**Kick-off: flat servo joint for the inspection robots**

A grid operator is tendering for four-legged robots that inspect indoor switch halls. Our customer, who builds the robots, needs 12 joints in each of 125 robots a year: 1,500 joints. We will design that joint, a flat brushless servo motor unit with its drive electronics built in.

**What it must do**
- Give 14 N m continuously, enough to hold 7.1 kg at 200 mm, and 28 N m at peak.
- Reach 216 rpm unloaded from a 48 V battery, and turn without end stops.
- Draw no more than 670 W. The supply can rise to 60 V during braking.
- Carry 1,120 N on the output, across the axis or pressed inward along it.
- Have no more than 12 arcmin of backlash.
- Know its output angle at power-up without moving.
- Take commands over CAN or RS485.

It may go limp without power. The robot provides the fuse, the stop circuit and the absorption of braking energy.

**What it must fit**
- At most 110 mm across, 55 mm long over everything, and 900 g.
- Fixed link: eight M4 screws on an 87 mm circle, reaching 5 mm into the joint, and a 62 mm through bore, whose first 2 mm locate the joint.
- Moving link: three M4 screws on a 31 mm circle, alternating with three 4 mm dowels on a 28 mm circle that stand 3 mm out of the joint.

**Where it works**
Dry halls with ordinary dust, 0 to 40 °C, no washing. The tender scores repair on site: a technician must be able to change the electronics with hand tools, without opening the motor.

**Cost**
€350 works cost at 1,500 a year. Processes and suppliers are open.

The designer's answer:

**What the leg asks of the joint**

The payload gives 7.1 kg × 9.81 × 0.2 m = 14 N m, so that is the thermal case. The 28 N m peak sizes teeth, pins and keys. The 1,120 N on the output sizes the bearings. Length is the hardest limit: 55 mm must hold motor, reduction, bearings and electronics.

**Why it needs a reduction, and why 9:1**

A motor with 80 mm across its air gap and a 15 mm stack gives 3.11 N m at a gap shear of 3.11 / (2π × 0.040² × 0.015) = 21 kPa. Direct drive at that shear, even with a 50 mm gap radius, needs an 86 mm stack for 28 N m. It is out.

At 5:1 the motor must give 5.6 N m. The stack grows to 27 mm and the joint to 61.5 mm. At 9:1 it needs 28 / 9 = 3.11 N m and turns at 1,944 rpm. One planetary stage gives this: sun 12 teeth, planets 42, fixed ring 96, module 0.5, and 1 + 96/12 = 9. A ratio of 10 would take a 108-tooth ring, 54 mm at the pitch circle, which leaves no rim inside its 55 mm seat. A strain wave set would have less backlash, but I expect its price to break the €350 aim.

**Gears inside the motor**

Placed one behind the other, reducer (26 mm), motor (21 mm), driver end (16 mm) and output face (5 mm) add up to 68 mm. So the reducer sits in the stator's 61 mm bore, and the joint is 49.5 mm long over its dowels.

The rotor runs outside the stator. An inner rotor with an equally deep stator against the 95 mm drum wall has its gap at 38 mm radius and gives a tenth less torque. Its slots also open inward, where winding is slower. The price we pay is the heat path: the stator cools through its bore seat into the housing and the robot's link.

**Motor: 36 slots, 42 poles**

The 42 laminations are M270-35A. At 1,944 rpm the field alternates at 680 Hz, so the sheets are 0.35 mm thick. With 43 rpm per volt the output runs at 43 × 48 / 9 = 229 rpm unloaded. That winding gives 1.7 N m at the output per ampere of phase amplitude: 14 N m takes 8.2 A, and the driver's 21 A would give 36 N m before gear losses and saturation.

The air gap is 0.35 mm, so the rotor must not tilt. I estimate the magnets' side pull at 610 N per mm off centre, still to be tested. The 7075 hub is therefore a full 2 mm disc out to 48 mm diameter, with six short spokes beyond. The yoke is mild steel because it carries the flux; an aluminium hub saves mass.

**Teeth, pins and a round ring gear**

At peak each planet pin carries 28 / (3 × 0.0135) = 691 N, and each mesh half of that. Sun and planets are case-hardened 16MnCr5. A shift of +0.3 keeps the 12-tooth sun from being undercut.

The teeth are thinned by 0.012 mm on each gear. That lets a planet's centre move 0.024 mm at 13.5 mm radius, or 6 arcmin. The needle races add up to 0.012 mm, or 3 arcmin.

The ring gear is 42CrMo4, bought tempered and broached to size. No heat treatment follows, so it stays as round as it was cut and needs no grinding. A press fit in aluminium is tempting, but a 60 K rise opens the 55 mm seat by about 0.04 mm, and the interference to survive that would squeeze the ring. It is bonded instead, and the planets centre it while the compound sets. Three round keys take its 25 N m: 302 N each on about 1.5 × 6 mm, or 34 MPa.

**Two ball bearings for the output**

A crossed-roller bearing would take every load alone, at a price. Two stock ball bearings straddle the gears instead: a 6808 in front and a 6708 behind, 18.2 mm apart. With 1,120 N across the output face the front one carries 1,458 N and the rear one 338 N. An inward push goes through the front bearing and the ring gear to an M56 nut, drawn up to 2 kN.

The flange and rear carrier, both 7075, hold the planet pins at both ends. A 6800 in the rear carrier locates the rotor, and the sun's nose floats in a 625 in the flange. Bearing shields hold the grease. In dry halls I accept them in place of lip seals, which would add drag.

**Knowing the angle at power-up**

One magnet turns with the rotor, but the rotor turns nine times for each output turn. A 12:108 gear pair drives a second magnet once per output turn. Its play of about 25 arcmin is small against the 40 degrees that separate the nine rotor turns, so it only has to say which turn it is. Both sensor chips sit on the driver board, and no wire crosses the moving joint.

**Getting the leads past the rotor**

The stator is enclosed by the rotor, so three phase leads and two thermistor leads run outward along the front wall, rearward outside the rotor under a guard, and inward along a duct to five pins. This takes one of eight stations round the drum, so seven screws hold the rear plate. The board pushes onto the pins. It has 80 V transistors and capacitors for the 60 V supply, a 15 A power socket for 670 / 48 = 14 A, a controller, and one socket and one transceiver for each bus. The three capacitors lie flat and dip through a window in the rear plate, which saves length.

**Processes at 1,500 a year**

Housing, plate, cover, flange, carrier and hub are machined from stock; casting tools would still leave every bearing seat to machine. The laminations number 63,000 a year, which justifies a progressive die. Guard, duct, magnet spacer, capacitor tray and magnet collar are printed in PA12, because five moulds for such small pieces are hard to pay back.

**Assembly and repair**

The wound stator is bonded onto the housing's tube. Output bearing, ring gear and keys follow from behind, then the flange from the front, the planets, the rear carrier and the nut. The rotor, already balanced, is let down on a screw fixture against the magnets' pull. Three screws, driven through holes in its hub, lock its bearing. Duct, rear plate, magnet collar, board and cover close the joint.

To change the electronics, a technician removes four cover screws and four board screws and pulls the board off its pins. The rear plate stays on the motor. Its 27 × 22 mm capacitor window and the 13 mm hole round the rotor's encoder magnet would then lie open to dust and dropped screws, so two pieces that stay on the plate shut them. A tray is bonded over the window from inside. Of the 2.3 mm between capacitors and turning hub its floor takes 0.8 mm, which leaves 0.5 mm to the capacitors and 1.0 mm to the hub. Between the magnet and its chip there is only 0.7 mm, too little for a lid, so a collar narrows the hole to a 0.5 mm gap round the magnet's cup. The widest gap left in the plate is 2.7 mm, beside the motor plug; the side vents measure 2.8 mm. Both encoders must then be calibrated again.

**Check against the brief**

- **Size:** met, 98 mm across of 110 mm allowed, and 49.5 mm long of 55 mm.
- **Mass:** to be weighed. My budget was 705 g; the pieces add up to an estimated 778 g, still under 900 g.
- **14 N m continuous and the 7.1 kg payload:** to be tested at 40 °C on a real link, with an estimated 40 W of heat.
- **28 N m peak:** to be tested; 36 N m on paper before losses.
- **216 rpm:** to be tested; 229 rpm calculated, before friction.
- **670 W:** to be tested; the driver must hold the limit.
- **60 V supply:** to be tested for switching spikes. Transistors and capacitors are 80 V parts, and the robot must absorb braking energy.
- **1,120 N:** to be tested in both directions.
- **Backlash:** 9 arcmin calculated, to be measured on each unit.
- **Endless turning:** met, as no stop or wire limits the output.
- **Both link interfaces:** met for pattern and depth. The fixed link finds eight M4 threads on 87 mm, 5.5 mm deep for screws that reach 5 mm, and a 62 mm boss 2 mm high. The moving link finds three M4 threads on 31 mm and, between them, three 4 mm dowels on 28 mm that stand out 3 mm. Locating is not shown yet: the boss's fit in the 62 mm bore and the position tolerance of the dowel holes must be set before release.
- **Angle at power-up, both buses:** to be tested. Sensors, sockets, controller and transceivers have their places, but the gate driver, the regulators and the small parts are not drawn yet.
- **Board change on site:** met for tools, access and keeping the motor closed, with calibration afterwards. Tray and collar stay on the plate, and no gap left in it is wider than the side vents. The change itself has still to be tried.
- **Dust:** to be tested. There is no lip seal, and two side vents are open.
- **Cost:** not costed. The single planetary stage, stock ball bearings, unground ring gear, machining from stock and printed PA12 serve it.

Three weak spots remain. The bonded reducer cannot be repaired on site. The 0.35 mm air gap depends on a stiff, accurate rotor. Without a brake, the leg drops when power goes. A hand or foot may be under it, so the driver must short the motor's windings as the supply fails, to let the leg sink slowly. That is missed so far. Under 14 N m the shorted motor lets the output turn at 8.2 × 0.15 × √3 × 43 / 9 = 10 rpm, so from level the leg takes over a second to sink by 60 degrees. The driver's 378 µF, falling from 48 to 12 V, give 0.41 J, which feeds the electronics' 3.2 W for only 0.13 s. A circuit that holds the short for longer, perhaps fed by the turning motor, has to be worked out.

That circuit is not in the model that follows. It holds up the release until a power cut under 7.1 kg has been tried with it, and a board change must be tried before release too.

design.py (build123d, millimetres) builds the pieces and their assembly, and ends with product, the parts list, where each made piece names the folder of its shop programs. Its other words: bodies: what moves as one, the first standing still; joins: how the copies of a body hold; joints: a tree, each at 0 in the pose drawn; flexible: thin and springy; couples: gears, screws, belts and cables; cables: drawn only; order: each copy with the way it comes from, and how far; show: about six seconds of the product at work; stands: false if it is held, hung or bolted down; mounted: what a wall, door or bench holds; part_of: the larger machine; in_place: wound, tied or threaded where it sits; carries: the load of its use; yearly: how many are made in a year; spec: the ratings, loads, sizes and flows of such a product; drives: what moves each axis; tools: tool points with their payload; tolerances: datums, sizes and fits that matter, by piece. Part 1 of 2:

FILE: design.py
"""Robot joint module, 98 mm: outer-rotor brushless motor, 9:1 planetary reducer, two encoders and driver.

Pieces are built about the joint's axis (z), with z = 0 on the housing's mounting face and +z toward the output.
Turned outlines are lists of (diameter, z) or (diameter, z, chamfer).
"""
from collections import namedtuple
from math import acos, atan2, cos, degrees, hypot, pi, radians, sin, tan

from build123d import *


# Housing, outside
DRUM_D, DRUM_END, DRUM_CHAMFER = 98, -29.5, 0.7
BOSS_D, BOSS_H, LIP_D = 62, 2, 43.6
STATIONS = 8
STATION = 360 / STATIONS
MOUNT_D, MOUNT_R, MOUNT_DEPTH = 4, 43.5, 8  # host link: 8 x M4 on PCD 87
POCKET_IN, POCKET_OUT, POCKET_SPAN, POCKET_DEPTH, POCKET_CORNER = 31.5, 46, 31, 2, 3
BUMP_R, BUMP_AT = 2.5, 47.5
VENT_D, VENT_Z, VENT_ANGLES = 2.8, -14, (5.5, 19)
ROLL = 7

# Fits and fasteners; screws in metal and the ring nut go in with medium thread locker
LEAD_IN = 0.3
PRESS, JOURNAL = 0.02, 0.006  # interference of pins, and of a small inner ring (k5)
PUSH = 0.01  # play of the two rings that slide home with the rotor
BOND, SLIP = 0.04, 0.02  # play on the diameter of a bonded seat, and of a steel ring that retaining compound for 175 C holds in aluminium
Screw = namedtuple("Screw", "d length clearance")
PLATE_SCREW = Screw(2, 6, 2.4)
CARRIER_SCREW, COVER_SCREW, BOARD_SCREW = Screw(3, 20, 3.4), Screw(2.5, 12, 2.9), Screw(2, 5, 2.2)
BEARING_SCREW, DUCT_SCREW = Screw(3, 6, 3.4), Screw(2, 5, 2.2)

# Housing, inside
WALL_D, RIB_D, RIB_SPAN, FLOOR_Z = 95, 89, 15, -3.3
BAY_IN, BAY_SPAN, BAY_CORNER = 40, 36, 4.5
SHOULDER_D, TUBE_END, PILOT_BACK, RELIEF_D, RELIEF_W = 63, -25.5, -19, 56.3, 1.5

# Output flange
FLANGE_D, FLANGE_TOP, FLANGE_TURN = 43, 2.5, -14
PATTERN_R, DOWEL_R = 15.5, 14  # driven link: 3 x M4 on PCD 31, 3 dowels on PCD 28
DOWELS, DOWEL_TURN, DOWEL_D, DOWEL_L, DOWEL_PROUD = 3, 60, 4, 8, 3
RECESS_D, RECESS_DEPTH, EYE_D = 20, 0.5, 14
HOST_ARM = 200  # the lever at which the payload is rated

# Ball bearings: bore, outside, width, the rings' shoulders, z of the front face
Bearing = namedtuple("Bearing", "bore outside width inner outer front")
# MAIN and TAIL straddle the gears back to back: a 100 N clamp preloads them while TAIL's inner ring is bonded; 14 N m tilts the output 0.25 mrad.
MAIN = Bearing(40, 52, 7, 43.4, 49, 0.5)  # 6808-ZZ
TAIL = Bearing(40, 50, 6, 43.3, 46.8, -18.2)  # 6708-ZZ
# REAR is shut in on both sides and locates the rotor; the sun's nose floats in NOSE.
NOSE = Bearing(5, 16, 5, 7.6, 12.2, 0.5)  # 625-ZZ
REAR = Bearing(10, 19, 5, 12.9, 16.6, -19.6)  # 6800-ZZ
SMALL = Bearing(3, 8, 3, 4.5, 6.8, -30.5)  # MR83-ZZ
MAIN_BACK, TAIL_BACK, NOSE_BACK, REAR_BACK, SMALL_BACK = (b.front - b.width for b in (MAIN, TAIL, NOSE, REAR, SMALL))
NOSE_BALL = 3  # the balls alone keep NOSE's inner ring in place
CRIMPS, CRIMP_SIZE = 10, (0.8, 0.4, 0.3)  # notches in the rim of NOSE's shield

# Reducer, 1 + 96 / 12 = 9, filled with NLGI 2 grease and shut by the shields of its four bearings
# Backlash at the output: 6 arcmin in the teeth, and 1 to 3 in the needle races.
Gear = namedtuple("Gear", "module teeth shift backlash")
PRESSURE_ANGLE = 20
SUN, PLANET, RING = Gear(0.5, 12, 0.3, 0.012), Gear(0.5, 42, -0.3, 0.012), Gear(0.5, 96, -0.3, 0.012)
RING_ADDENDUM = 0.8  # in modules: the ring's tips stay clear of the planets' root fillets
CASE_DEPTH = 0.2 * SUN.module
PLANETS, PLANET_TURN = 3, 30
PLANET_R = SUN.module * (SUN.teeth + PLANET.teeth) / 2
FACE, WASHER_D, WASHER_T, END_PLAY = 10, 10, 0.5, 0.1
PIN_D, PIN_L, PIN_DEPTH, PIN_VENT_D = 5, 20, 6.5, 3.4
PIN_PLAY, PIN_POSITION = 0.01, 0.015  # play of the pins in the rear carrier, and the zone that their holes keep in both halves of the carrier
RACE_D, CAGE_L, NEEDLES, NEEDLE_L = 8, 9.8, 10, 7.8
RACE_PLAY = 0.008  # the race is ground to 0.004 to 0.012 over pin and needles
WEB_HOLES, WEB_HOLE_D, WEB_HOLE_R = 9, 2.7, 6.85
RING_D, RING_BACK, RING_SEAT_Z = 55, -17.1, -6.3
KEYS, KEY_D, KEY_L, KEY_Z = 3, 3, 6, -10.8
KEYWAY_D = KEY_D + 0.1  # the keys are bedded in the compound, and leave the ring gear free to centre until it sets
NUT_D, NUT_PITCH, NUT_FRONT, NUT_BACK, NUT_LIP_D = 56, 0.75, -19.3, -25.4, 47.2  # M56 x 0.75, drawn up to 2 kN
NUT_SLOTS, NUT_SLOT_W, NUT_SLOT_DEPTH = 6, 5, 1.5
CARRIER_D, CARRIER_T, CARRIER_STEP, CARRIER_LIP_D = 43, 4, -17.4, 17.2
POST_IN, POST_SCREW_R, POST_TURN, PLANET_ROOM = 12.5, 16, 180 / PLANETS, 11.8
HOLLOW_IN, HOLLOW_OUT, HOLLOW_SPAN, HOLLOW_CORNER, HOLLOW_TURN = 11, 19, 86, 3, 90
KEEPER_R, KEEPER_TURN, KEEPER_HEAD = 12, 30, (7, 1)  # three screws whose heads lap 1 mm over REAR's outer ring
SUN_SHOULDER = NOSE_BACK - 0.3
CARRIER_FACE = MAIN_BACK - FACE - 2 * WASHER_T - END_PLAY
CARRIER_BACK = CARRIER_FACE - CARRIER_T

# Motor: 36 slots, 42 poles, stator 80 x 15
STATOR_D, STATOR_BORE, STATOR_FLAT, STACK, STACK_FRONT = 80, 61, 30, 15, -8.5
STACK_BACK = STACK_FRONT - STACK
SHEETS, SHEET_T, SLOTS = 42, 0.35, 36
BACK_IRON_R, TOOTH_W, SHOE_R, SHOE_W, SLOT_CORNER = 32.1, 2.6, 39.1, 5.2, 0.2
COIL_IN, COIL_OUT, COIL_T = 32.6, 38.8, 1.1
EPOXY, EPOXY_IN, EPOXY_OUT = 0.15, 31.7, 39.4
POLES, AIR_GAP, MAGNET_T, MAGNET_W = 42, 0.35, 1.8, 5.2
MAGNET_R = STATOR_D / 2 + AIR_GAP
YOKE_D, YOKE_BORE, YOKE_BACK = 88, 2 * (MAGNET_R + MAGNET_T), -26.2
HUB_D, HUB_RIM_BORE, HUB_WEB, HUB_BACK, HUB_SHOULDER_D = 85.6, 81.6, -26.2, -28.2, 12.6
SPOKES, SPOKE_W, WINDOW_IN, WINDOW_OUT, WINDOW_CORNER = 6, 10, 24, 39.5, 3.2
ACCESS_D = KEEPER_HEAD[0] + 1
HUB_TIP, HUB_FRONT, SPLINE_PLAY = -17.5, REAR_BACK, 0.02
CLIP_BORE, CLIP_D, CLIP_T, CLIP_GROOVE_W, CLIP_LUG, CLIP_GAP, CLIP_EYE = 9.6, 12.6, 1, 1.1, 3.3, 1, 1.5  # DIN 471, 10 x 1
SPACER_D, SPACER_BORE, FINGER_BORE, FINGER_L, MAGNET_PLAY = YOKE_BORE - 0.2, 80.8, 81.8, 8, 0.1
BEAD_D, BEAD_L = 1.6, 3

# Rear plate
PLATE_BACK, SCREW_R, NOTCH_W, NOTCH_Z = -33, 46.5, 5.5, -30.5
SCREW_ANGLES = [k * STATION for k in range(1, STATIONS)]  # the motor leads take the eighth station
SPIGOT_Z, SPIGOT_BORE, PLATE_FRONT, PLATE_FLOOR, SEAT_Z = -28, 86.6, -28.8, -31.4, -32.6
LUG_R, PLATE_CORNER, NUT_BOSS_D, CENTRE_HOLE_D = 4, 3.5, 5.5, 13
WHEEL_BOSS_D, WHEEL_BOSS_BACK, WHEEL_LIP_D, SMALL_SEAT_D = 11, -34.2, 6.8, SMALL.outside + 0.03
PLATE_LIFT, PLATE_SHIFT = 3.2, 2.4  # lifted and slid so far toward the encoder wheel, the plate clears the rotor's magnet cup

# The leads' covered way round the rotor
LEAD_ANGLE, LEAD_D, SENSE_D, LEAD_WAY, LEAD_BEND = -5, 1.4, 0.7, 1.8, 4.5
LEAD_R = WALL_D / 2 - LEAD_WAY / 2
GUARD_IN, GUARD_T, GUARD_SPAN, GUARD_CHEEK, GUARD_BACK = 40.5, 0.8, 12, 1.2, -25.4
DUCT_IN, DUCT_SPAN, DUCT_CHEEK, DUCT_PLAY = 19.5, 54, 1.7, 0.25
DUCT_FRONT, DUCT_FLOOR = GUARD_BACK - DUCT_PLAY, PLATE_FLOOR + LEAD_WAY
PRONG_FRONT, PRONG_SPAN, PRONG_PLAY = -21.5, 1.5, 0.3
PEG_X, PEG_PITCH, PEG_D, PEG_BACK, PEG_PILOT_D, PEG_BOSS_D = 21.5, 15, 4.4, -33, 1.6, 6.6
PEGS, PEG_SEAT_D = [(PEG_X, side * PEG_PITCH / 2) for side in (-1, 1)], PEG_D + 0.2

# Motor plug: five pins stand in the duct, and the driver is pushed onto them
Contact = namedtuple("Contact", "lead barrel pin socket hole")
PHASE, SENSE = Contact(LEAD_D, 3, 2, 2.8, 2.9), Contact(SENSE_D, 2, 1, 1.7, 1.8)
WAYS = {-2: PHASE, -1: SENSE, 0: PHASE, 1: SENSE, 2: PHASE}
PLUG_X, PLUG_PITCH, PLUG_W, PLUG_BACK, PIN_TIP = 30.5, 4.5, 5.4, -35.5, -41.6
PLUG_L = PLUG_PITCH * (len(WAYS) - 1)
LEAD_PITCH, LEAD_KNEE = 1.2, 39.6  # the leads lie side by side up to this radius, then fan out

# Encoders: the 12 : 108 pair turns the second magnet once for each output turn
# That magnet only tells at power-up which of its nine turns the rotor is in (25 arcmin of play in 40 degrees); the rotor's encoder gives the angle.
PINION, WHEEL = Gear(0.3, 12, 0.4, 0.02), Gear(0.3, 108, -0.55, 0.06)  # the wheel is cut deep, which gives the centres room
WHEEL_AT = (0, -PINION.module * (PINION.teeth + WHEEL.teeth) / 2)
WHEEL_FRONT, WHEEL_BACK, PINION_BACK = -28.9, -30.1, -30.6
STEM_D, STEM_L, STUB_D, STUB_L = 3, 4.5, 2, 1.5
CUP_D, CUP_NOSE_D, CUP_NOSE_L, CUP_FLOOR, CUP_L = 7.6, 4.2, 1, 1.7, 3
DISC_D, DISC_T = 6, 1.5
MOTOR_CHIP, OUTPUT_CHIP = (4.4, 5, 1.1), (3, 3, 0.8)

# Driver and its cover; board places are seen from the cover
COVER_D, COVER_BACK, COVER_WALL, COVER_TOP, COVER_FLAT, COVER_CORNER = 74, -44, 1.3, 1.2, 32, 3
COVER_SCREWS, COVER_TURN = 4, 45
COVER_SCREW_R, COVER_BOSS_R, COVER_NOTCH_W, COVER_NOTCH_Z = 34, 3.8, 5.2, -41.2
BOARD_D, BOARD_T, BOARD_Z, BOARD_FLAT, BOARD_PITCH = 70, 1.6, -38.5, 30.2, 36
BOARD_CUT_R, BOARD_CUT_AT, BOARD_POST_D = 8, 37.7, 4.6
PHASE_PADS, SENSE_PADS = ([(PLUG_X, -k * PLUG_PITCH) for k in WAYS if WAYS[k] == kind] for kind in (PHASE, SENSE))
CANS, CAN_PITCH, CAN_D, CAN_L, CAN_Y, CAN_NECK = 3, 8.5, 8, 20, -30.5, 1.5  # the DC link's capacitors, lying
CAN_LEG_PITCH, CAN_LEG_D, CAN_HOLE_D, CAN_ROOM, CAN_ROOM_CORNER = 3.5, 0.6, 0.8, 1, 2.7
CAN_PLACES = [((k - (CANS - 1) / 2) * CAN_PITCH, CAN_Y) for k in range(CANS)]
TRAY_RIM, TRAY_T, TRAY_FRONT = 1.2, 0.8, -29.2  # shuts the capacitors' window, 0.5 clear of them and 1 clear of the hub
COLLAR_D, COLLAR_T, COLLAR_BORE_D, COLLAR_BACK = 15, 0.8, CUP_D + 1, -35.5  # narrows the plate's centre hole round the rotor's magnet cup
CONTROLLER, TRANSCEIVER, TRANSCEIVER_X = (7, 7, 1.4), (4.9, 3.9, 1.5), -12
BRIDGES = [(22.8, y - 1.5) for _, y in PHASE_PADS]
BRIDGE_SIZE, PAD_SIZE, PAD_CORNER = (6, 5, 1), (7, 25, 1), 1
PEDESTAL_Z = BOARD_Z - BOARD_T - BRIDGE_SIZE[2] - 0.85 * PAD_SIZE[2]
SWITCH_AT, SWITCH_SIZE, SWITCH_WINDOW = (9, 25), (5.4, 6.9, 2.3), (6.4, 7.8)
LAMP_AT, LAMP_HOLE_D = (1, 30), 1.5
POWER_SIZE, POWER_PIN_X, POWER_PITCH, POWER_LEG_X, POWER_LEG_PITCH = (9, 10, 5.2), -18.4, 5, -28.4, 11  # XT30PW-M
POWER_MOUTH, POWER_HOLE_D, POWER_LEG_D = -31.5, 1.9, 1
BUS_SIZE, BUS_Y = (6, 7.5, 3.7), 12.2  # JST ZH, three ways, their mouths flush with the cover's flat
TONGUE_W, TONGUE_END, TONGUE_CORNER = 9, COVER_FLAT - 0.5, 0.5
PORT_PLAY, PORT_CORNER = 0.5, 1.2

# Holes: size, its depth, the drill before it, the drill's depth
Blind = namedtuple("Blind", "d depth drill drilled")
DRILL_POINT, MOUTH = 140, 0.2
OUTPUT_THREAD, DOWEL_HOLE = Blind(4, 6, 3.3, 7.2), Blind(DOWEL_D - PRESS, DOWEL_L - DOWEL_PROUD, 3.8, 5.6)
POST_THREAD, PIN_HOLE = Blind(CARRIER_SCREW.d, 5.8, 2.5, 6.7), Blind(PIN_D - PRESS, PIN_DEPTH, 4.8, 7.1)
PIN_SOCKET = Blind(PIN_D + PIN_PLAY, 2.6, 4.8, 3.1)  # its floor keeps a planet pin from walking out
MOUNT_THREAD = Blind(MOUNT_D, 5.5, 3.3, 6.6)  # blind, so that no screw of the host can reach the rotor
DRUM_THREAD, BOARD_THREAD = Blind(PLATE_SCREW.d, 5.8, 1.6, 6.6), Blind(BOARD_SCREW.d, 4.2, 1.6, 5)
ON_FACE = (Align.CENTER, Align.CENTER, Align.MIN)


def tip_d(gear):
    return gear.module * (gear.teeth + 2 + 2 * gear.shift)


def polar(r, angle):
    return r * cos(radians(angle)), r * sin(radians(angle))


HOUSING_OUTSIDE = [(BOSS_D, BOSS_H, 0.5), (BOSS_D, 0), (DRUM_D, 0, DRUM_CHAMFER), (DRUM_D, DRUM_END, 0.2)]
HOUSING_MOUTH = [(RIB_D, DRUM_END, LEAD_IN), (RIB_D, -MOUNT_DEPTH)]
HOUSING_WELL = [(2 * BAY_IN, -MOUNT_DEPTH), (2 * BAY_IN, FLOOR_Z), (SHOULDER_D, FLOOR_Z), (SHOULDER_D, STACK_FRONT),
                (STATOR_BORE - BOND, STACK_FRONT), (STATOR_BORE - BOND, TUBE_END, LEAD_IN)]
HOUSING_THREAD = [(NUT_D, TUBE_END, 0.2), (NUT_D, PILOT_BACK - RELIEF_W), (RELIEF_D, PILOT_BACK - RELIEF_W), (RELIEF_D, PILOT_BACK)]
HOUSING_SEATS = [(RING_D, PILOT_BACK), (RING_D, RING_SEAT_Z), (MAIN.outside + SLIP, RING_SEAT_Z, LEAD_IN), (MAIN.outside + SLIP, MAIN.front)]
HOUSING_LIP = [(MAIN.outer, MAIN.front), (MAIN.outer, MAIN.front + 0.3), (LIP_D, MAIN.front + 0.3), (LIP_D, BOSS_H)]
FLANGE_OUTSIDE = [(MAIN.bore - SLIP, MAIN_BACK, LEAD_IN), (MAIN.bore - SLIP, MAIN.front), (FLANGE_D, MAIN.front), (FLANGE_D, FLANGE_TOP, LEAD_IN)]
FLANGE_RECESS = [(RECESS_D, FLANGE_TOP), (RECESS_D - 2 * RECESS_DEPTH, FLANGE_TOP - RECESS_DEPTH), (EYE_D, FLANGE_TOP - RECESS_DEPTH, LEAD_IN)]
FLANGE_SEAT = [(NOSE.outside + SLIP, MAIN_BACK, LEAD_IN), (NOSE.outside + SLIP, NOSE.front), (EYE_D, NOSE.front)]
CARRIER_OUTSIDE = [(TAIL.bore - SLIP, REAR_BACK, LEAD_IN), (TAIL.bore - SLIP, CARRIER_STEP), (CARRIER_D, CARRIER_STEP), (CARRIER_D, MAIN_BACK)]
CARRIER_BORE = [(REAR.outside + PUSH, REAR_BACK, LEAD_IN), (REAR.outside + PUSH, REAR.front), (CARRIER_LIP_D, REAR.front), (CARRIER_LIP_D, MAIN_BACK)]
RING_OUTSIDE = [(RING_D - SLIP, MAIN_BACK, 0.5), (RING_D - SLIP, RING_BACK, LEAD_IN)]
RING_BORE_D = RING.module * (RING.teeth - 2 * RING_ADDENDUM + 2 * RING.shift)
NUT_OUTSIDE = [(RING_D - SLIP, RING_BACK, LEAD_IN), (RING_D - SLIP, NUT_FRONT), (NUT_D, NUT_FRONT - 0.5), (NUT_D, NUT_BACK, 0.5)]
NUT_INSIDE = [(TAIL.outside + SLIP, RING_BACK, LEAD_IN), (TAIL.outside + SLIP, TAIL_BACK), (NUT_LIP_D, TAIL_BACK), (NUT_LIP_D, NUT_BACK)]
PLANET_OUTSIDE = [(tip_d(PLANET), FACE, LEAD_IN), (tip_d(PLANET), 0, LEAD_IN)]
PLANET_BORE = [(RACE_D, FACE, LEAD_IN), (RACE_D, 0, LEAD_IN)]
SUN_OUTSIDE = [(NOSE.bore - PUSH, NOSE.front, LEAD_IN), (NOSE.bore - PUSH, SUN_SHOULDER), (tip_d(SUN), SUN_SHOULDER, 0.4), (tip_d(SUN), HUB_BACK, LEAD_IN)]
SUN_CENTRE_D, STEM_HOLE = 2, Blind(STEM_D, STEM_L + 0.5, 2.8, STEM_L + 1.1)
HUB_NOSE = [(REAR.bore + JOURNAL, HUB_TIP, 0.15), (REAR.bore + JOURNAL, REAR_BACK), (HUB_SHOULDER_D, REAR_BACK), (HUB_SHOULDER_D, HUB_WEB)]
HUB_RIM = [(YOKE_BORE - BOND, HUB_FRONT, LEAD_IN), (YOKE_BORE - BOND, YOKE_BACK), (HUB_D, YOKE_BACK), (HUB_D, HUB_BACK, 0.5)]
YOKE_OUTSIDE = [(YOKE_D, YOKE_BACK, 0.2), (YOKE_D, STACK_FRONT)]
YOKE_INSIDE = [(YOKE_BORE, YOKE_BACK, LEAD_IN), (YOKE_BORE, STACK_FRONT, LEAD_IN)]
STUB = [(STUB_D - BOND, SMALL_BACK - STUB_L, 0.2), (STUB_D - BOND, SMALL_BACK)]
PINION_OUTSIDE = [*STUB, (STEM_D, SMALL_BACK), (STEM_D, PINION_BACK), (tip_d(PINION), PINION_BACK, 0.2), (tip_d(PINION), HUB_BACK),
                  (STEM_D - BOND, HUB_BACK), (STEM_D - BOND, HUB_BACK + STEM_L, LEAD_IN)]
WHEEL_OUTSIDE = [*STUB, (SMALL.bore + JOURNAL, SMALL_BACK, 0.15), (SMALL.bore + JOURNAL, SMALL.front), (CUP_NOSE_D, SMALL.front), (CUP_NOSE_D, WHEEL_BACK),
                 (tip_d(WHEEL), WHEEL_BACK), (tip_d(WHEEL), WHEEL_FRONT)]
CUP_OUTSIDE = [(CUP_D, CUP_L), (CUP_D, CUP_NOSE_L), (CUP_NOSE_D, CUP_NOSE_L), (CUP_NOSE_D, 0)]
CUP_BORE = [(DISC_D + BOND, CUP_L, 0.2), (DISC_D + BOND, CUP_FLOOR), (STUB_D, CUP_FLOOR), (STUB_D, 0)]
PLATE_OUTSIDE = [(RIB_D - 0.06, SPIGOT_Z, LEAD_IN), (RIB_D - 0.06, DRUM_END), (DRUM_D, DRUM_END, 0.2), (DRUM_D, PLATE_BACK, 0.5)]
PLATE_RECESS = [(COVER_D, PLATE_BACK), (COVER_D, SEAT_Z)]
COLLAR_OUTSIDE = [(CENTRE_HOLE_D - 0.1, PLATE_FLOOR, LEAD_IN), (CENTRE_HOLE_D - 0.1, SEAT_Z), (COLLAR_D, SEAT_Z), (COLLAR_D, SEAT_Z - COLLAR_T),
                  (COLLAR_BORE_D + 2 * COLLAR_T, SEAT_Z - COLLAR_T), (COLLAR_BORE_D + 2 * COLLAR_T, COLLAR_BACK)]
COVER_OUTSIDE = [(COVER_D - 0.1, SEAT_Z, 0.2), (COVER_D - 0.1, COVER_BACK, 0.5)]


def chamfered(outline):
    """The corners (diameter, z) of a closed turned outline, with its chamfers worked in."""
    corners = []
    for k, (d, z, *chamfer_) in enumerate(outline):
        if not chamfer_:
            corners.append((d, z))
            continue
        for d2, z2, *_ in (outline[k - 1], outline[(k + 1) % len(outline)]):
            share = chamfer_[0] / hypot((d2 - d) / 2, z2 - z)
            corners.append((d + (d2 - d) * share, z + (z2 - z) * share))
    return corners


def half_section(outline):
    with BuildSketch(Plane.XZ) as sketch:
        Polygon(*[(d / 2, z) for d, z in chamfered(outline)], align=None)
    return sketch.sketch


def sector(inner, outer, span):
    """Part of a ring, even about +x."""
    with BuildSketch() as sketch:
        with BuildLine():
            arcs = [ThreePointArc(polar(inner, -span / 2), (inner, 0), polar(inner, span / 2)),
                    ThreePointArc(polar(outer, -span / 2), (outer, 0), polar(outer, span / 2))]
            Line(arcs[0] @ 0, arcs[1] @ 0)
            Line(arcs[0] @ 1, arcs[1] @ 1)
        make_face()
    return sketch.sketch


def flanks(gear, addendum=1.0, dedendum=1.25, thinner=None):
    """For each tooth, the first on +x: its rising and its falling involute flank, as points."""
    m, n, alpha = gear.module, gear.teeth, radians(PRESSURE_ANGLE)
    pitch = m * n / 2
    base, tip, root = pitch * cos(alpha), pitch + m * (gear.shift + addendum), pitch + m * (gear.shift - dedendum)
    thick = m * (pi / 2 + 2 * gear.shift * tan(alpha)) - (gear.backlash if thinner is None else thinner)
    first, last = tan(acos(base / max(base, root))), tan(acos(base / tip))
    radii = [root] * (root < base) + [base * hypot(1, first + (last - first) * k / 4) for k in range(5)]

    def half(r):
        at = acos(min(base / r, 1))
        return (thick / (2 * pitch) + tan(alpha) - alpha - tan(at) + at) * 180 / pi

    return [([polar(r, k * 360 / n - half(r)) for r in radii], [polar(r, k * 360 / n + half(r)) for r in radii[::-1]]) for k in range(n)]


def toothed(teeth):
    """The face inside a row of flanks."""
    edges = []
    for (up, down), (following, _) in zip(teeth, teeth[1:] + teeth[:1]):
        for flank in (up, down[::-1]):
            edges.append(Edge.make_spline([Vector(p) for p in flank[-5:]]))
            if len(flank) > 5:
                edges.append(Edge.make_line(*flank[:2]))
        for a, b in ((up[-1], down[0]), (down[-1], following[0])):
            edges.append(Edge.make_three_point_arc(a, (Vector(a) + Vector(b)).normalized() * hypot(*a), b))
    face = Face(Wire(edges))
    return face if face.normal_at().Z > 0 else -face


RING_GAPS = flanks(RING, 1.25, RING_ADDENDUM, -RING.backlash)
RING_TURN = FLANGE_TURN + PLANET_TURN + 180 / RING.teeth
SPLINE_GAPS = flanks(SUN, 1 + SPLINE_PLAY / SUN.module, 0.8, SUN.backlash - 2 * SPLINE_PLAY)


def blind(hole):
    """A tapped or reamed blind hole down from z = 0, with its mouth and the drill's point."""
    point = hole.drill / 2 / tan(radians(DRILL_POINT / 2))
    with BuildPart() as tool:
        revolve(half_section([(0, 0), (hole.d + 2 * MOUTH, 0), (hole.d, -MOUTH), (hole.d, -hole.depth), (hole.drill, -hole.depth),
                              (hole.drill, -hole.drilled), (0, -hole.drilled - point)]), Axis.Z)
    return tool.part


def front(z):
    return Plane.XY.offset(z)


def back(z):
    """The plane at z, looking toward the rear."""
    return Plane((0, 0, z), x_dir=(1, 0, 0), z_dir=(0, 0, -1))


def radial(r, angle, z):
    return Plane((*polar(r, angle), z), x_dir=(0, 0, 1), z_dir=(*polar(1, angle), 0))


def face_pocket():
    with BuildSketch() as sketch:
        add(sector(POCKET_IN, POCKET_OUT, POCKET_SPAN))
        with Locations((BUMP_AT, 0)):
            Circle(BUMP_R, mode=Mode.SUBTRACT)
        fillet(sketch.vertices(), POCKET_CORNER)
    return sketch.sketch


def wall_rib():
    """What the cutter leaves on the drum's wall round a rear screw."""
    with BuildSketch() as sketch:
        add(sector(RIB_D / 2, WALL_D / 2 + 0.5, RIB_SPAN))
        with PolarLocations(WALL_D / 2 - BAY_CORNER, 2, -RIB_SPAN / 2, 2 * RIB_SPAN):
            Circle(BAY_CORNER, mode=Mode.SUBTRACT)
    return sketch.sketch


def bay():
    """The room between the bosses of two mounting holes."""
    with BuildSketch() as sketch:
        add(sector(BAY_IN - 1, WALL_D / 2, BAY_SPAN))
        fillet(sketch.vertices().group_by(Axis.X)[-1], BAY_CORNER)
    return sketch.sketch


def edge_notch(r, width):
    """A seat for a screw head at radius r, open to the rim."""
    with BuildSketch() as sketch:
        with Locations((r + width / 2, 0)):
            SlotCenterToCenter(width, width)
    return sketch.sketch


def make_housing():
    with BuildPart() as housing:
        revolve(half_section(HOUSING_OUTSIDE + HOUSING_MOUTH + HOUSING_WELL + HOUSING_THREAD + HOUSING_SEATS + HOUSING_LIP), Axis.Z)
        with BuildSketch(front(-MOUNT_DEPTH)):  # thin wall
            Circle(WALL_D / 2)
            Circle(BAY_IN, mode=Mode.SUBTRACT)
        extrude(amount=DRUM_END + MOUNT_DEPTH, mode=Mode.SUBTRACT)
        with BuildSketch(front(FLOOR_Z)):
            with PolarLocations(0, STATIONS):
                add(bay())
        extrude(amount=-MOUNT_DEPTH - FLOOR_Z, mode=Mode.SUBTRACT)
        with BuildSketch(front(FLOOR_Z)):
            with PolarLocations(0, STATIONS - 1, STATION, 360 - STATION):
                add(wall_rib())
        extrude(amount=DRUM_END - FLOOR_Z)
        with Locations(front(DRUM_END)):  # lead-in for the rear plate's spigot
            Cone(RIB_D / 2 + LEAD_IN, RIB_D / 2 - LEAD_IN, 2 * LEAD_IN, align=(Align.CENTER, Align.CENTER, Align.MIN), mode=Mode.SUBTRACT)
        with BuildSketch(front(STACK_FRONT).rotated((0, 0, LEAD_ANGLE))):  # flat that keys the stator
            with Locations((BOND / 2 - STATOR_FLAT, 0)):
                Rectangle(1, STACK, align=(Align.MAX, Align.CENTER))
        extrude(amount=TUBE_END - STACK_FRONT, mode=Mode.SUBTRACT)
        with BuildSketch():
            with PolarLocations(0, STATIONS):
                add(face_pocket())
        extrude(amount=-POCKET_DEPTH, mode=Mode.SUBTRACT)
        with PolarLocations(MOUNT_R, STATIONS, STATION / 2):
            add(blind(MOUNT_THREAD), mode=Mode.SUBTRACT)
        with BuildSketch(front(KEY_Z)):  # keyways for the ring gear
            with PolarLocations(RING_D / 2, KEYS):
                Circle(KEYWAY_D / 2)
        extrude(amount=TUBE_END - KEY_Z, mode=Mode.SUBTRACT)
        with Locations(back(DRUM_END)):
            with Locations(*[polar(SCREW_R, a) for a in SCREW_ANGLES]):
                add(blind(DRUM_THREAD), mode=Mode.SUBTRACT)
        with Locations(*[radial(DRUM_D / 2, angle, VENT_Z) for angle in VENT_ANGLES]):
            Hole(VENT_D / 2, DRUM_D - WALL_D)
    return housing.part


def make_output_flange():  # the output bearing's inner ring is bonded against its head, so the carrier's posts seat on the flange whatever the ring's width
    with BuildPart() as flange:
        revolve(half_section(FLANGE_OUTSIDE + FLANGE_RECESS + FLANGE_SEAT[::-1]), Axis.Z)
        with Locations(front(FLANGE_TOP)):
            with PolarLocations(PATTERN_R, DOWELS):
                add(blind(OUTPUT_THREAD), mode=Mode.SUBTRACT)
            with PolarLocations(DOWEL_R, DOWELS, DOWEL_TURN):
                add(blind(DOWEL_HOLE), mode=Mode.SUBTRACT)
        with Locations(back(MAIN_BACK)):  # planet pins and carrier screws
            with PolarLocations(PLANET_R, PLANETS, -PLANET_TURN):
                add(blind(PIN_HOLE), mode=Mode.SUBTRACT)
            with PolarLocations(POST_SCREW_R, PLANETS, POST_TURN - PLANET_TURN):
                add(blind(POST_THREAD), mode=Mode.SUBTRACT)
    return flange.part


def carrier_hollow():
    with BuildSketch() as sketch:
        add(sector(HOLLOW_IN, HOLLOW_OUT, HOLLOW_SPAN))
        fillet(sketch.vertices(), HOLLOW_CORNER)
    return sketch.sketch


def make_rear_carrier():  # a full disc that runs in the carrier bearing; its posts also stand behind the output bearing's inner ring
    with BuildPart() as carrier:
        revolve(half_section(CARRIER_OUTSIDE + CARRIER_BORE[::-1]), Axis.Z)
        with BuildSketch(front(MAIN_BACK)):
            Circle(POST_IN)
            with PolarLocations(PLANET_R, PLANETS):
                Circle(PLANET_ROOM)
                Rectangle(PLANET_ROOM, 2 * PLANET_ROOM, align=(Align.MIN, Align.CENTER))
        extrude(amount=CARRIER_FACE - MAIN_BACK, mode=Mode.SUBTRACT)
        with BuildSketch(front(CARRIER_BACK)):
            with PolarLocations(0, PLANETS, HOLLOW_TURN):
                add(carrier_hollow())
        extrude(amount=REAR_BACK - CARRIER_BACK, mode=Mode.SUBTRACT)
        with Locations(front(CARRIER_FACE)):
            with PolarLocations(PLANET_R, PLANETS):
                add(blind(PIN_SOCKET), mode=Mode.SUBTRACT)
                Hole(PIN_VENT_D / 2)
            with PolarLocations(KEEPER_R, PLANETS, KEEPER_TURN):
                Hole(BEARING_SCREW.d / 2)
        with PolarLocations(POST_SCREW_R, PLANETS, POST_TURN):
            Hole(CARRIER_SCREW.clearance / 2)
    return carrier.part


def make_ring_gear():
    with BuildPart() as ring:
        revolve(half_section([(0, MAIN_BACK), *RING_OUTSIDE, (0, RING_BACK)]), Axis.Z)
        with BuildSketch(front(MAIN_BACK)):
            add(toothed(RING_GAPS), rotation=RING_TURN)
        extrude(amount=RING_BACK - MAIN_BACK, mode=Mode.SUBTRACT)
        with BuildSketch(front(KEY_Z)):
            with PolarLocations(RING_D / 2, KEYS):
                Circle(KEYWAY_D / 2)
        extrude(amount=RING_BACK - KEY_Z, mode=Mode.SUBTRACT)
    return ring.part


def make_ring_nut():  # centred in the ring gear's seat, it carries the carrier bearing and backs the ring gear and the output bearing
    with BuildPart() as nut:
        revolve(half_section(NUT_OUTSIDE + NUT_INSIDE[::-1]), Axis.Z)
        with BuildSketch(front(NUT_BACK)):  # for a castellated socket
            with PolarLocations(TAIL.outside / 2, NUT_SLOTS):
                Rectangle(2 * NUT_SLOT_W, NUT_SLOT_W)
        extrude(amount=NUT_SLOT_DEPTH, mode=Mode.SUBTRACT)
    return nut.part


def make_planet():
    with BuildPart() as planet:
        revolve(half_section(PLANET_OUTSIDE + PLANET_BORE[::-1]), Axis.Z)
        extrude(toothed(flanks(PLANET, 1.1)), FACE, mode=Mode.INTERSECT)
        with PolarLocations(WEB_HOLE_R, WEB_HOLES):
            Hole(WEB_HOLE_D / 2)
    return planet.part


def make_sun_shaft():  # the teeth run on into the hub as a spline
    with BuildPart() as sun:
        centre = [(0, NOSE.front - SUN_CENTRE_D / 2 / tan(radians(30))), (SUN_CENTRE_D, NOSE.front)]
        revolve(half_section([*centre, *SUN_OUTSIDE, (0, HUB_BACK)]), Axis.Z)
        with BuildSketch(front(SUN_SHOULDER)):
            Circle(tip_d(SUN))
            add(toothed(flanks(SUN, 1.1)), mode=Mode.SUBTRACT)
        extrude(amount=HUB_BACK - SUN_SHOULDER, mode=Mode.SUBTRACT)
        with Locations(back(HUB_BACK)):
            add(blind(STEM_HOLE), mode=Mode.SUBTRACT)
    return sun.part


def stator_slot(coat=0):
    """The slot between the tooth on +x and the next, open past the rim, inside a coat of that thickness."""
    side = [(BACK_IRON_R + coat, TOOTH_W / 2 + coat), (SHOE_R - coat, TOOTH_W / 2 + coat), (SHOE_R - coat, SHOE_W / 2 + coat), (STATOR_D / 2 + 1, SHOE_W / 2 + coat)]
    c, s = polar(1, 360 / SLOTS)
    return side + [(x * c + y * s, x * s - y * c) for x, y in side[::-1]]


def slotted_disc():
    with BuildSketch() as slot:
        Polygon(*stator_slot(), align=None)
        fillet(slot.vertices().sort_by_distance((0, 0, 0))[:4], SLOT_CORNER)
    with BuildSketch() as sketch:
        Circle(STATOR_D / 2)
        with PolarLocations(0, SLOTS):
            add(slot.sketch, mode=Mode.SUBTRACT)
    return sketch.sketch


def make_lamination():
    with BuildPart() as sheet:
        extrude(slotted_disc(), SHEET_T, dir=(0, 0, 1))
        with BuildSketch():
            Circle(STATOR_BORE / 2)
            split(bisect_by=Plane.YZ.offset(-STATOR_FLAT))
        extrude(amount=SHEET_T, mode=Mode.SUBTRACT)
    return sheet.part


def make_slot_insulation():  # epoxy powder, fused onto the slots and both ends of the stack; bore, seat and pole faces are masked
    with BuildPart() as coat:
        with BuildSketch():
            Circle(EPOXY_OUT)
            Circle(EPOXY_IN, mode=Mode.SUBTRACT)
            with PolarLocations(0, SLOTS):
                Polygon(*stator_slot(EPOXY), align=None, mode=Mode.SUBTRACT)
        extrude(amount=STACK / 2 + EPOXY, both=True)
        extrude(slotted_disc(), STACK / 2, both=True, mode=Mode.SUBTRACT)
    return coat.part


def make_coil():
    wide, long = TOOTH_W + 2 * EPOXY, STACK + 2 * EPOXY
    with BuildPart() as coil:
        with BuildSketch(Plane.YZ.offset(COIL_IN)):
            RectangleRounded(wide + 2 * COIL_T, long + 2 * COIL_T, COIL_T + EPOXY)
            Rectangle(wide, long, mode=Mode.SUBTRACT)
        extrude(amount=COIL_OUT - COIL_IN)
    return coil.part


def hub_window():
    with BuildSketch() as sketch:
        add(sector(WINDOW_IN, WINDOW_OUT, 360 / SPOKES))
        for side in (-1, 1):
            Rectangle(2 * HUB_D, SPOKE_W, rotation=side * 180 / SPOKES, mode=Mode.SUBTRACT)
        fillet(sketch.vertices(), WINDOW_CORNER)
    return sketch.sketch


def make_rotor_hub():  # a full disc inside its short spokes keeps the magnets from tilting into the stator; the bearing screws go in through three holes
    with BuildPart() as hub:
        revolve(half_section([(0, HUB_TIP), *HUB_NOSE, (HUB_RIM_BORE, HUB_WEB), (HUB_RIM_BORE, HUB_FRONT), *HUB_RIM, (0, HUB_BACK)]), Axis.Z)
        with BuildSketch(front(HUB_BACK)):
            add(toothed(SPLINE_GAPS))
            with PolarLocations(0, SPOKES):
                add(hub_window())
            with PolarLocations(KEEPER_R, PLANETS):
                Circle(ACCESS_D / 2)
        extrude(amount=HUB_TIP - HUB_BACK, mode=Mode.SUBTRACT)
        with BuildSketch(front(REAR.front)):  # groove for the circlip
            Circle(CLIP_D / 2)
            Circle(CLIP_BORE / 2, mode=Mode.SUBTRACT)
        extrude(amount=CLIP_GROOVE_W, mode=Mode.SUBTRACT)
    return hub.part


def make_rotor_yoke():
    with BuildPart() as yoke:
        revolve(half_section(YOKE_OUTSIDE + YOKE_INSIDE[::-1]), Axis.Z)
    return yoke.part


def make_rotor_magnet():
    with BuildPart() as magnet:
        with BuildSketch():
            add(sector(MAGNET_R, MAGNET_R + MAGNET_T - BOND / 2, 360 / POLES))
            Rectangle(YOKE_D, MAGNET_W, mode=Mode.INTERSECT)
        extrude(amount=STACK)
    return magnet.part


def make_magnet_spacer():  # the magnets stand on its ring, and its fingers keep their pitch
    with BuildPart() as spacer:
        with BuildSketch(front(STACK_BACK)):
            Circle(SPACER_D / 2)
            Circle(SPACER_BORE / 2, mode=Mode.SUBTRACT)
        extrude(amount=HUB_FRONT - STACK_BACK)
        with BuildSketch(front(STACK_BACK)):
            Circle(SPACER_D / 2)
            Circle(FINGER_BORE / 2, mode=Mode.SUBTRACT)
            with PolarLocations(SPACER_D / 2, POLES):
                Rectangle(2 * MAGNET_T, MAGNET_W + MAGNET_PLAY, mode=Mode.SUBTRACT)
        extrude(amount=FINGER_L)
    return spacer.part


def make_encoder_pinion():
    with BuildPart() as pinion:
        revolve(half_section([(0, SMALL_BACK - STUB_L), *PINION_OUTSIDE, (0, HUB_BACK + STEM_L)]), Axis.Z)
        with BuildSketch(front(HUB_BACK)):
            Circle(tip_d(PINION))
            add(toothed(flanks(PINION, 1.1)), mode=Mode.SUBTRACT)
        extrude(amount=PINION_BACK - HUB_BACK, mode=Mode.SUBTRACT)
    return pinion.part


def make_encoder_wheel():
    with BuildPart() as wheel:
        revolve(half_section([(0, SMALL_BACK - STUB_L), *WHEEL_OUTSIDE, (0, WHEEL_FRONT)]), Axis.Z)
        with BuildSketch(front(WHEEL_FRONT)):
            Circle(tip_d(WHEEL))
            add(toothed(flanks(WHEEL, 1.1)), mode=Mode.SUBTRACT)
        extrude(amount=WHEEL_BACK - WHEEL_FRONT, mode=Mode.SUBTRACT)
    return wheel.part


def make_magnet_cup():
    with BuildPart() as cup:
        revolve(half_section(CUP_OUTSIDE + CUP_BORE[::-1]), Axis.Z)
    return cup.part


def motor_room(inset):
    """Half a section of the motor's room, so far inside the front wall, the drum and the rear plate."""
    with BuildSketch(Plane.XZ) as sketch:
        with Locations((0, PLATE_FLOOR + inset)):
            Rectangle(WALL_D / 2 - inset, FLOOR_Z - PLATE_FLOOR - 2 * inset, align=Align.MIN)
        fillet(sketch.vertices().group_by(Axis.X)[-1], LEAD_BEND + LEAD_WAY / 2 - inset)
    return sketch.sketch


def lead_way(inner, span):
    """The channel that the leads take along those three walls."""
    with BuildPart() as channel:
        with BuildSketch(front(PLATE_FLOOR)):
            add(sector(inner, DRUM_D / 2, span))
        extrude(amount=FLOOR_Z - PLATE_FLOOR)
        revolve(motor_room(LEAD_WAY), Axis.Z, mode=Mode.SUBTRACT)
    return channel.part


def fan_angle(k):
    """The way from pin k of the plug to the knee of its lead."""
    knee = Vector(LEAD_KNEE, k * LEAD_PITCH).rotate(Axis.Z, LEAD_ANGLE)
    return degrees(atan2(knee.Y - k * PLUG_PITCH, knee.X - PLUG_X))


def pin_place(k):
    return Pos(PLUG_X, k * PLUG_PITCH) * Rot(0, 0, fan_angle(k))


def make_lead_guard():  # keeps the five leads off the rotor's front edge and rim
    with BuildPart() as guard:
        with BuildSketch(front(GUARD_BACK)):
            add(sector(GUARD_IN, WALL_D / 2 - BOND, GUARD_SPAN))
        extrude(amount=FLOOR_Z - GUARD_BACK)
        revolve(motor_room(LEAD_WAY + GUARD_T), Axis.Z, mode=Mode.SUBTRACT)
        add(lead_way(COIL_OUT, GUARD_SPAN - 2 * GUARD_CHEEK), mode=Mode.SUBTRACT)
    return guard.part


def make_lead_duct():  # an open trough behind the rotor's spokes, which the rear plate closes once the leads lie in it; it is also the plug's body
    neck = GUARD_SPAN + 2 * PRONG_PLAY
    with BuildPart() as duct:
        with BuildSketch(front(PLATE_FLOOR)):
            add(sector(DUCT_IN, WALL_D / 2 - DUCT_PLAY, DUCT_SPAN))
        extrude(amount=DUCT_FRONT - PLATE_FLOOR)
        revolve(motor_room(LEAD_WAY + GUARD_T), Axis.Z, mode=Mode.SUBTRACT)
        add(lead_way(PLUG_X, DUCT_SPAN - 2 * DUCT_CHEEK), mode=Mode.SUBTRACT)
        with BuildSketch(front(PLATE_FLOOR)):  # two prongs straddle the guard
            with PolarLocations(0, 2, LEAD_ANGLE - (neck + PRONG_SPAN) / 2, 2 * (neck + PRONG_SPAN)):
                add(sector(WALL_D / 2 - LEAD_WAY - GUARD_T, WALL_D / 2 - DUCT_PLAY, PRONG_SPAN))
        extrude(amount=PRONG_FRONT - PLATE_FLOOR)
        with BuildSketch(front(DUCT_FLOOR)):  # a cavity for each pin, slit for its lead
            with Locations((PLUG_X, 0)):
                SlotCenterToCenter(PLUG_L, PLUG_W, rotation=90)
            for k, contact in WAYS.items():
                with Locations(pin_place(k)):
                    Circle((contact.barrel + DUCT_PLAY) / 2, mode=Mode.SUBTRACT)
                    Rectangle(PLUG_W, contact.lead + DUCT_PLAY, align=(Align.MIN, Align.CENTER), mode=Mode.SUBTRACT)
        extrude(amount=PLUG_BACK - DUCT_FLOOR)
        for k, contact in WAYS.items():
            with Locations(back(DUCT_FLOOR).location * Pos(PLUG_X, -k * PLUG_PITCH)):
                Cylinder((contact.barrel + DUCT_PLAY) / 2, LEAD_WAY, align=ON_FACE, mode=Mode.SUBTRACT)
        with Locations(back(PLATE_FLOOR)):  # pegs that place it in the rear plate and take its screws
            with Locations(*PEGS):
                Cylinder(PEG_D / 2, PLATE_FLOOR - PEG_BACK, align=ON_FACE)
        chamfer(duct.edges().filter_by_position(Axis.Z, PEG_BACK - 0.01, PEG_BACK + 0.01).filter_by(GeomType.CIRCLE), LEAD_IN)
        with Locations(*PEGS):
            Hole(PEG_PILOT_D / 2)
    return duct.part


def can_window(rim=0):
    """The capacitors' opening in the rear plate, widened by a rim."""
    with BuildSketch() as sketch:
        with Locations((0, -CAN_Y - CAN_NECK - CAN_L / 2)):
            RectangleRounded((CANS - 1) * CAN_PITCH + CAN_D + 2 * (CAN_ROOM + rim), CAN_L + 2 * (CAN_ROOM + rim), CAN_ROOM_CORNER + rim)
    return sketch.sketch


def make_capacitor_tray():  # bonded to the rear plate's inner face, it keeps the motor shut while the board is off
    with BuildPart() as tray:
        with BuildSketch(front(PLATE_FLOOR)):
            add(can_window(TRAY_RIM))
        extrude(amount=TRAY_FRONT - PLATE_FLOOR)
        with BuildSketch(front(PLATE_FLOOR)):
            add(can_window())
        extrude(amount=TRAY_FRONT - TRAY_T - PLATE_FLOOR, mode=Mode.SUBTRACT)
    return tray.part


def make_magnet_collar():
    with BuildPart() as collar:
        revolve(half_section([*COLLAR_OUTSIDE, (COLLAR_BORE_D, COLLAR_BACK), (COLLAR_BORE_D, PLATE_FLOOR)]), Axis.Z)
    return collar.part


def plate_windows():
    """Openings for the rotor's magnet, the motor plug and the capacitors."""
    with BuildSketch() as sketch:
        Circle(CENTRE_HOLE_D / 2)
        with Locations((PLUG_X, PLATE_SHIFT / 2)):
            SlotCenterToCenter(PLUG_L + PLATE_SHIFT, PLUG_W + 2 * DUCT_PLAY, rotation=90)
        add(can_window())
    return sketch.sketch


def peg_boss():
    with BuildSketch() as sketch:
        with Locations((PEG_X, 0)):
            SlotCenterToCenter(PEG_PITCH, PEG_BOSS_D, rotation=90)
    return sketch.sketch


def plate_pocket():
    with BuildSketch() as sketch:
        Circle(WALL_D / 2)
        with Locations(*[polar(SCREW_R, a) for a in SCREW_ANGLES]):
            Circle(LUG_R, mode=Mode.SUBTRACT)
        fillet([v for v in sketch.vertices() if abs(v.Y) > 1], PLATE_CORNER)
    return sketch.sketch


def make_rear_plate():
    with BuildPart() as plate:
        revolve(half_section([(0, PLATE_FRONT), (SPIGOT_BORE, PLATE_FRONT), (SPIGOT_BORE, SPIGOT_Z), *PLATE_OUTSIDE, *PLATE_RECESS, (0, SEAT_Z)]), Axis.Z)
        with BuildSketch(front(PLATE_FLOOR)):
            add(plate_pocket())
            with PolarLocations(COVER_SCREW_R, COVER_SCREWS, COVER_TURN):
                Circle(NUT_BOSS_D / 2, mode=Mode.SUBTRACT)
        extrude(amount=SPIGOT_Z - PLATE_FLOOR, mode=Mode.SUBTRACT)
        with BuildSketch(front(SEAT_Z)):  # posts for the board
            with GridLocations(BOARD_PITCH, BOARD_PITCH, 2, 2):
                Circle(BOARD_POST_D / 2)
        extrude(amount=BOARD_Z - SEAT_Z)
        with BuildSketch(front(SMALL.front)):  # seat of the encoder wheel's bearing
            with Locations(WHEEL_AT):
                Circle(WHEEL_BOSS_D / 2)
        extrude(amount=WHEEL_BOSS_BACK - SMALL.front)
        with Locations((*WHEEL_AT, SMALL.front)):
            CounterSinkHole(SMALL_SEAT_D / 2, SMALL_SEAT_D / 2 + MOUTH, SMALL.width, 90)
            Hole(WHEEL_LIP_D / 2)
        with BuildSketch(front(SEAT_Z)):  # seats of the duct's pegs
            add(peg_boss())
        extrude(amount=WHEEL_BOSS_BACK - SEAT_Z)
        with Locations(*[(*at, PLATE_FLOOR) for at in PEGS]):
            CounterBoreHole(DUCT_SCREW.clearance / 2, PEG_SEAT_D / 2, PLATE_FLOOR - PEG_BACK)
        with BuildSketch(front(PLATE_FLOOR)):
            add(plate_windows())
        extrude(amount=SEAT_Z - PLATE_FLOOR, mode=Mode.SUBTRACT)
        with BuildSketch(front(NOTCH_Z)):
            with PolarLocations(0, STATIONS - 1, STATION, 360 - STATION):
                add(edge_notch(SCREW_R, NOTCH_W))
        extrude(amount=PLATE_BACK - NOTCH_Z, mode=Mode.SUBTRACT)
        with Locations(*[(*polar(SCREW_R, a), DRUM_END) for a in SCREW_ANGLES]):
            Hole(PLATE_SCREW.clearance / 2)
        with Locations(front(PLATE_FRONT)):
            with PolarLocations(COVER_SCREW_R, COVER_SCREWS, COVER_TURN):
                Hole(COVER_SCREW.d / 2)
        with Locations(back(BOARD_Z)):
            with GridLocations(BOARD_PITCH, BOARD_PITCH, 2, 2):
                add(blind(BOARD_THREAD), mode=Mode.SUBTRACT)
    return plate.part


def cover_room():
    with BuildSketch() as sketch:
        Circle(COVER_D / 2 - COVER_WALL)
        split(bisect_by=Plane.YZ.offset(COVER_WALL - COVER_FLAT))
        with PolarLocations(COVER_SCREW_R, COVER_SCREWS, COVER_TURN):
            Circle(COVER_BOSS_R, mode=Mode.SUBTRACT)
        fillet([v for v in sketch.vertices() if abs(v.Y) > 1], COVER_CORNER)
    return sketch.sketch


def cover_ports():
    """Openings for the three plugs, as y and z."""
    with BuildSketch() as sketch:
        with Locations((0, BOARD_Z - PORT_PLAY)):
            RectangleRounded(POWER_SIZE[1] + 2 * PORT_PLAY, 2 * POWER_SIZE[2], PORT_CORNER, align=(Align.CENTER, Align.MIN))
        with Locations(*[(y, BOARD_Z - BOARD_T - PORT_PLAY) for y in (-BUS_Y, BUS_Y)]):
            RectangleRounded(TONGUE_W + 2 * PORT_PLAY, 2 * POWER_SIZE[2], PORT_CORNER, align=(Align.CENTER, Align.MIN))
    return sketch.sketch


def pedestal():
    """The patch of the cover that takes the heat of the half bridges."""
    with BuildSketch() as sketch:
        with Locations((BRIDGES[1][0], -BRIDGES[1][1])):
            RectangleRounded(*PAD_SIZE[:2], PAD_CORNER)
    return sketch.sketch


def make_driver_cover():
    with BuildPart() as cover:
        revolve(half_section([(0, SEAT_Z), *COVER_OUTSIDE, (0, COVER_BACK)]), Axis.Z)
        split(bisect_by=Plane.YZ.offset(-COVER_FLAT))
        with BuildSketch(front(SEAT_Z)):
            add(cover_room())
        extrude(amount=COVER_BACK + COVER_TOP - SEAT_Z, mode=Mode.SUBTRACT)
        with BuildSketch(front(PEDESTAL_Z)):
            add(pedestal())
        extrude(amount=COVER_BACK + COVER_TOP - PEDESTAL_Z)
        with BuildSketch(front(COVER_NOTCH_Z)):
            with PolarLocations(0, COVER_SCREWS, COVER_TURN):
                add(edge_notch(COVER_SCREW_R, COVER_NOTCH_W))
        extrude(amount=COVER_BACK - COVER_NOTCH_Z, mode=Mode.SUBTRACT)
        with Locations(front(SEAT_Z)):
            with PolarLocations(COVER_SCREW_R, COVER_SCREWS, COVER_TURN):
                Hole(COVER_SCREW.clearance / 2)
        with BuildSketch(back(COVER_BACK)):
            with Locations(SWITCH_AT):
                RectangleRounded(*SWITCH_WINDOW, PORT_CORNER)
            with Locations(LAMP_AT):
                Circle(LAMP_HOLE_D / 2)
        extrude(amount=-COVER_TOP, mode=Mode.SUBTRACT)
        with BuildSketch(Plane.YZ.offset(-COVER_FLAT)):
            add(cover_ports())
        extrude(amount=COVER_WALL, mode=Mode.SUBTRACT)
    return cover.part


def board_outline():
    with BuildSketch() as sketch:
        Circle(BOARD_D / 2)
        split(bisect_by=Plane.YZ.offset(-BOARD_FLAT))
        with PolarLocations(BOARD_CUT_AT, COVER_SCREWS, COVER_TURN):
            Circle(BOARD_CUT_R, mode=Mode.SUBTRACT)
        with Locations((-TONGUE_END, -BUS_Y), (-TONGUE_END, BUS_Y)):  # tongues carry the bus sockets out through the cover's wall
            Rectangle(TONGUE_W, TONGUE_W, align=(Align.MIN, Align.CENTER))
        fillet([v for v in sketch.vertices() if abs(abs(abs(v.Y) - BUS_Y) - TONGUE_W / 2) < 0.01 and v.X < 0], TONGUE_CORNER)
    return sketch.sketch


def make_driver_board():
    with BuildPart() as board:
        extrude(board_outline(), BOARD_T, dir=(0, 0, 1))
        with GridLocations(BOARD_PITCH, BOARD_PITCH, 2, 2):
            Hole(BOARD_SCREW.clearance / 2)
        for pads, contact in ((PHASE_PADS, PHASE), (SENSE_PADS, SENSE)):
            with Locations(*pads):
                Hole(contact.hole / 2)
        with Locations(*CAN_PLACES):
            with GridLocations(CAN_LEG_PITCH, 0, 2, 1):
                Hole(CAN_HOLE_D / 2)
        for x, pitch, d in ((POWER_PIN_X, POWER_PITCH, POWER_HOLE_D), (POWER_LEG_X, POWER_LEG_PITCH, POWER_LEG_D)):
            with Locations((x, -pitch / 2), (x, pitch / 2)):
                Hole(d / 2)
    return board.part


def make_thermal_pad():  # drawn free; the cover squeezes it by 15%
    with BuildPart() as pad:
        with BuildSketch():
            RectangleRounded(*PAD_SIZE[:2], PAD_CORNER)
        extrude(amount=PAD_SIZE[2])
    return pad.part

# Bought parts
def make_inner_ring(b, ball=0):
    with BuildPart() as ring:
        revolve(half_section([(b.bore, 0, 0.2), (b.inner, 0), (b.inner, b.width), (b.bore, b.width, 0.2)]), Axis.Z)
        if ball:
            with Locations(front(b.width / 2)):
                Torus((b.inner + b.outer) / 4, ball / 2 + 0.04, mode=Mode.SUBTRACT)
    return ring.part


def make_outer_ring(b, ball=0, crimps=0):
    """One solid with the balls' room and both shields"""
    side = [(b.inner + 0.4, 0.25), (b.outer - 0.7, 0.25), (b.outer - 0.5, 0.6), (b.outer, 0.6), (b.outer, 0), (b.outside, 0, 0.2)]
    with BuildPart() as ring:
        revolve(half_section(side + [(d, b.width - z, *edge) for d, z, *edge in side[::-1]]), Axis.Z)
        if ball:
            with Locations(front(b.width / 2)):
                Torus((b.inner + b.outer) / 4, ball / 2)
        if crimps:
            with Locations(front(b.width)):
                with PolarLocations(b.outer / 2 + 0.3, crimps):
                    Box(*CRIMP_SIZE, align=(Align.CENTER, Align.CENTER, Align.MAX), mode=Mode.SUBTRACT)
    return ring.part


def make_needle_cage():
    pitch, needle = (PIN_D + RACE_D) / 4, (RACE_D - PIN_D - RACE_PLAY) / 2
    with BuildPart() as cage:
        with BuildSketch():
            Circle(pitch + 0.55)
            Circle(pitch - 0.55, mode=Mode.SUBTRACT)
        extrude(amount=CAGE_L)
        with Locations((0, 0, CAGE_L / 2)):
            with PolarLocations(pitch, NEEDLES):
                Cylinder(needle / 2, NEEDLE_L)
    return cage.part


def make_washer(bore, outside, thick):
    with BuildPart() as washer:
        with BuildSketch():
            Circle(outside / 2)
            Circle(bore / 2, mode=Mode.SUBTRACT)
        extrude(amount=thick)
    return washer.part


def make_pin(d, length, edge):
    with BuildPart() as pin:
        Cylinder(d / 2, length, align=ON_FACE)
        chamfer(pin.edges().filter_by(GeomType.CIRCLE), edge)
    return pin.part


def make_screw(d, length):
    """ISO 4762."""
    head, key = {2: (3.8, 1.5), 2.5: (4.5, 2), 3: (5.5, 2.5)}[d]
    with BuildPart() as screw:
        revolve(half_section([(0, -length), (d, -length, 0.12 * d), (d, 0), (head, 0), (head, d, 0.1 * d), (0, d)]), Axis.Z)
        with BuildSketch(front(d)):
            RegularPolygon(key / 2, 6, major_radius=False)
        extrude(amount=-0.55 * d, mode=Mode.SUBTRACT)
    return screw.part


def make_wafer_screw():
    d, (head, high) = BEARING_SCREW.d, KEEPER_HEAD
    with BuildPart() as screw:
        revolve(half_section([(0, -BEARING_SCREW.length), (d, -BEARING_SCREW.length, 0.12 * d), (d, 0), (head, 0), (head, high, 0.3), (0, high)]), Axis.Z)
        with BuildSketch(front(high)):
            RegularPolygon(0.75, 6, major_radius=False)
        extrude(amount=-1.5 * high, mode=Mode.SUBTRACT)
    return screw.part


def make_tapping_screw():
    d, length = DUCT_SCREW[:2]
    with BuildPart() as screw:
        revolve(half_section([(0, -length), (0.2 * d, -length), (d, 0.8 * d - length), (d, 0), (1.9 * d, 0), (1.9 * d, 0.83 * d, 0.3 * d), (0, 0.83 * d)]), Axis.Z)
        with BuildSketch(front(0.83 * d)):
            for turn in (0, 90):
                Rectangle(d, 0.2 * d, rotation=turn)
        extrude(amount=-0.5 * d, mode=Mode.SUBTRACT)
    return screw.part


def make_circlip():
    reach = CLIP_BORE / 2 + CLIP_LUG
    with BuildPart() as clip:
        with BuildSketch():
            Circle(CLIP_D / 2)
            add(sector(CLIP_BORE / 2 + 0.5, reach, 60))
            Circle(CLIP_BORE / 2, mode=Mode.SUBTRACT)
            Rectangle(2 * reach, CLIP_GAP, align=(Align.MIN, Align.CENTER), mode=Mode.SUBTRACT)
            with PolarLocations(reach - CLIP_LUG / 2, 2, -17, 68):
                Circle(CLIP_EYE / 2, mode=Mode.SUBTRACT)
        extrude(amount=CLIP_T)
    return clip.part


def make_plug_pin(contact):
    """Its barrel is forked for the lead, which leaves toward +x."""
    with BuildPart() as pin:
        revolve(half_section([(0, DUCT_FLOOR), (contact.barrel, DUCT_FLOOR), (contact.barrel, PLUG_BACK), (contact.pin, PLUG_BACK),
                              (contact.pin, PIN_TIP, contact.pin / 4), (0, PIN_TIP)]), Axis.Z)
        with Locations(back(DUCT_FLOOR)):
            Box(contact.barrel, contact.lead, (LEAD_WAY + contact.lead) / 2, align=ON_FACE, mode=Mode.SUBTRACT)
    return pin.part


def make_pin_socket(contact):
    collar, mouth = contact.socket + 0.6, BOARD_Z + 0.5
    with BuildPart() as socket:
        revolve(half_section([(contact.pin, mouth, LEAD_IN), (collar, mouth), (collar, BOARD_Z), (contact.socket, BOARD_Z),
                              (contact.socket, PIN_TIP), (contact.pin, PIN_TIP)]), Axis.Z)
    return socket.part


def make_link_capacitor():
    """A radial can that lies on the board toward -y, its legs bent down into their holes."""
    with BuildPart() as can:
        with Locations(Plane.XZ.offset(CAN_NECK)):
            with Locations((0, CAN_D / 2)):
                Cylinder(CAN_D / 2, CAN_L, align=ON_FACE)
        fillet(can.edges().filter_by(GeomType.CIRCLE), 0.5)
        with BuildSketch(Plane.XZ.offset(CAN_NECK)):
            with Locations((0, CAN_D / 2)):
                with GridLocations(CAN_LEG_PITCH, 0, 2, 1):
                    Rectangle(CAN_LEG_D, CAN_LEG_D)
        extrude(amount=-CAN_NECK - CAN_LEG_D / 2)
        with BuildSketch(front(-BOARD_T - 0.5)):
            with GridLocations(CAN_LEG_PITCH, 0, 2, 1):
                Circle(CAN_LEG_D / 2 - 0.01)
        extrude(amount=BOARD_T + 0.5 + CAN_D / 2)
    return can.part


def make_chip(size):
    with BuildPart() as chip:
        Box(*size, align=ON_FACE)
    return chip.part
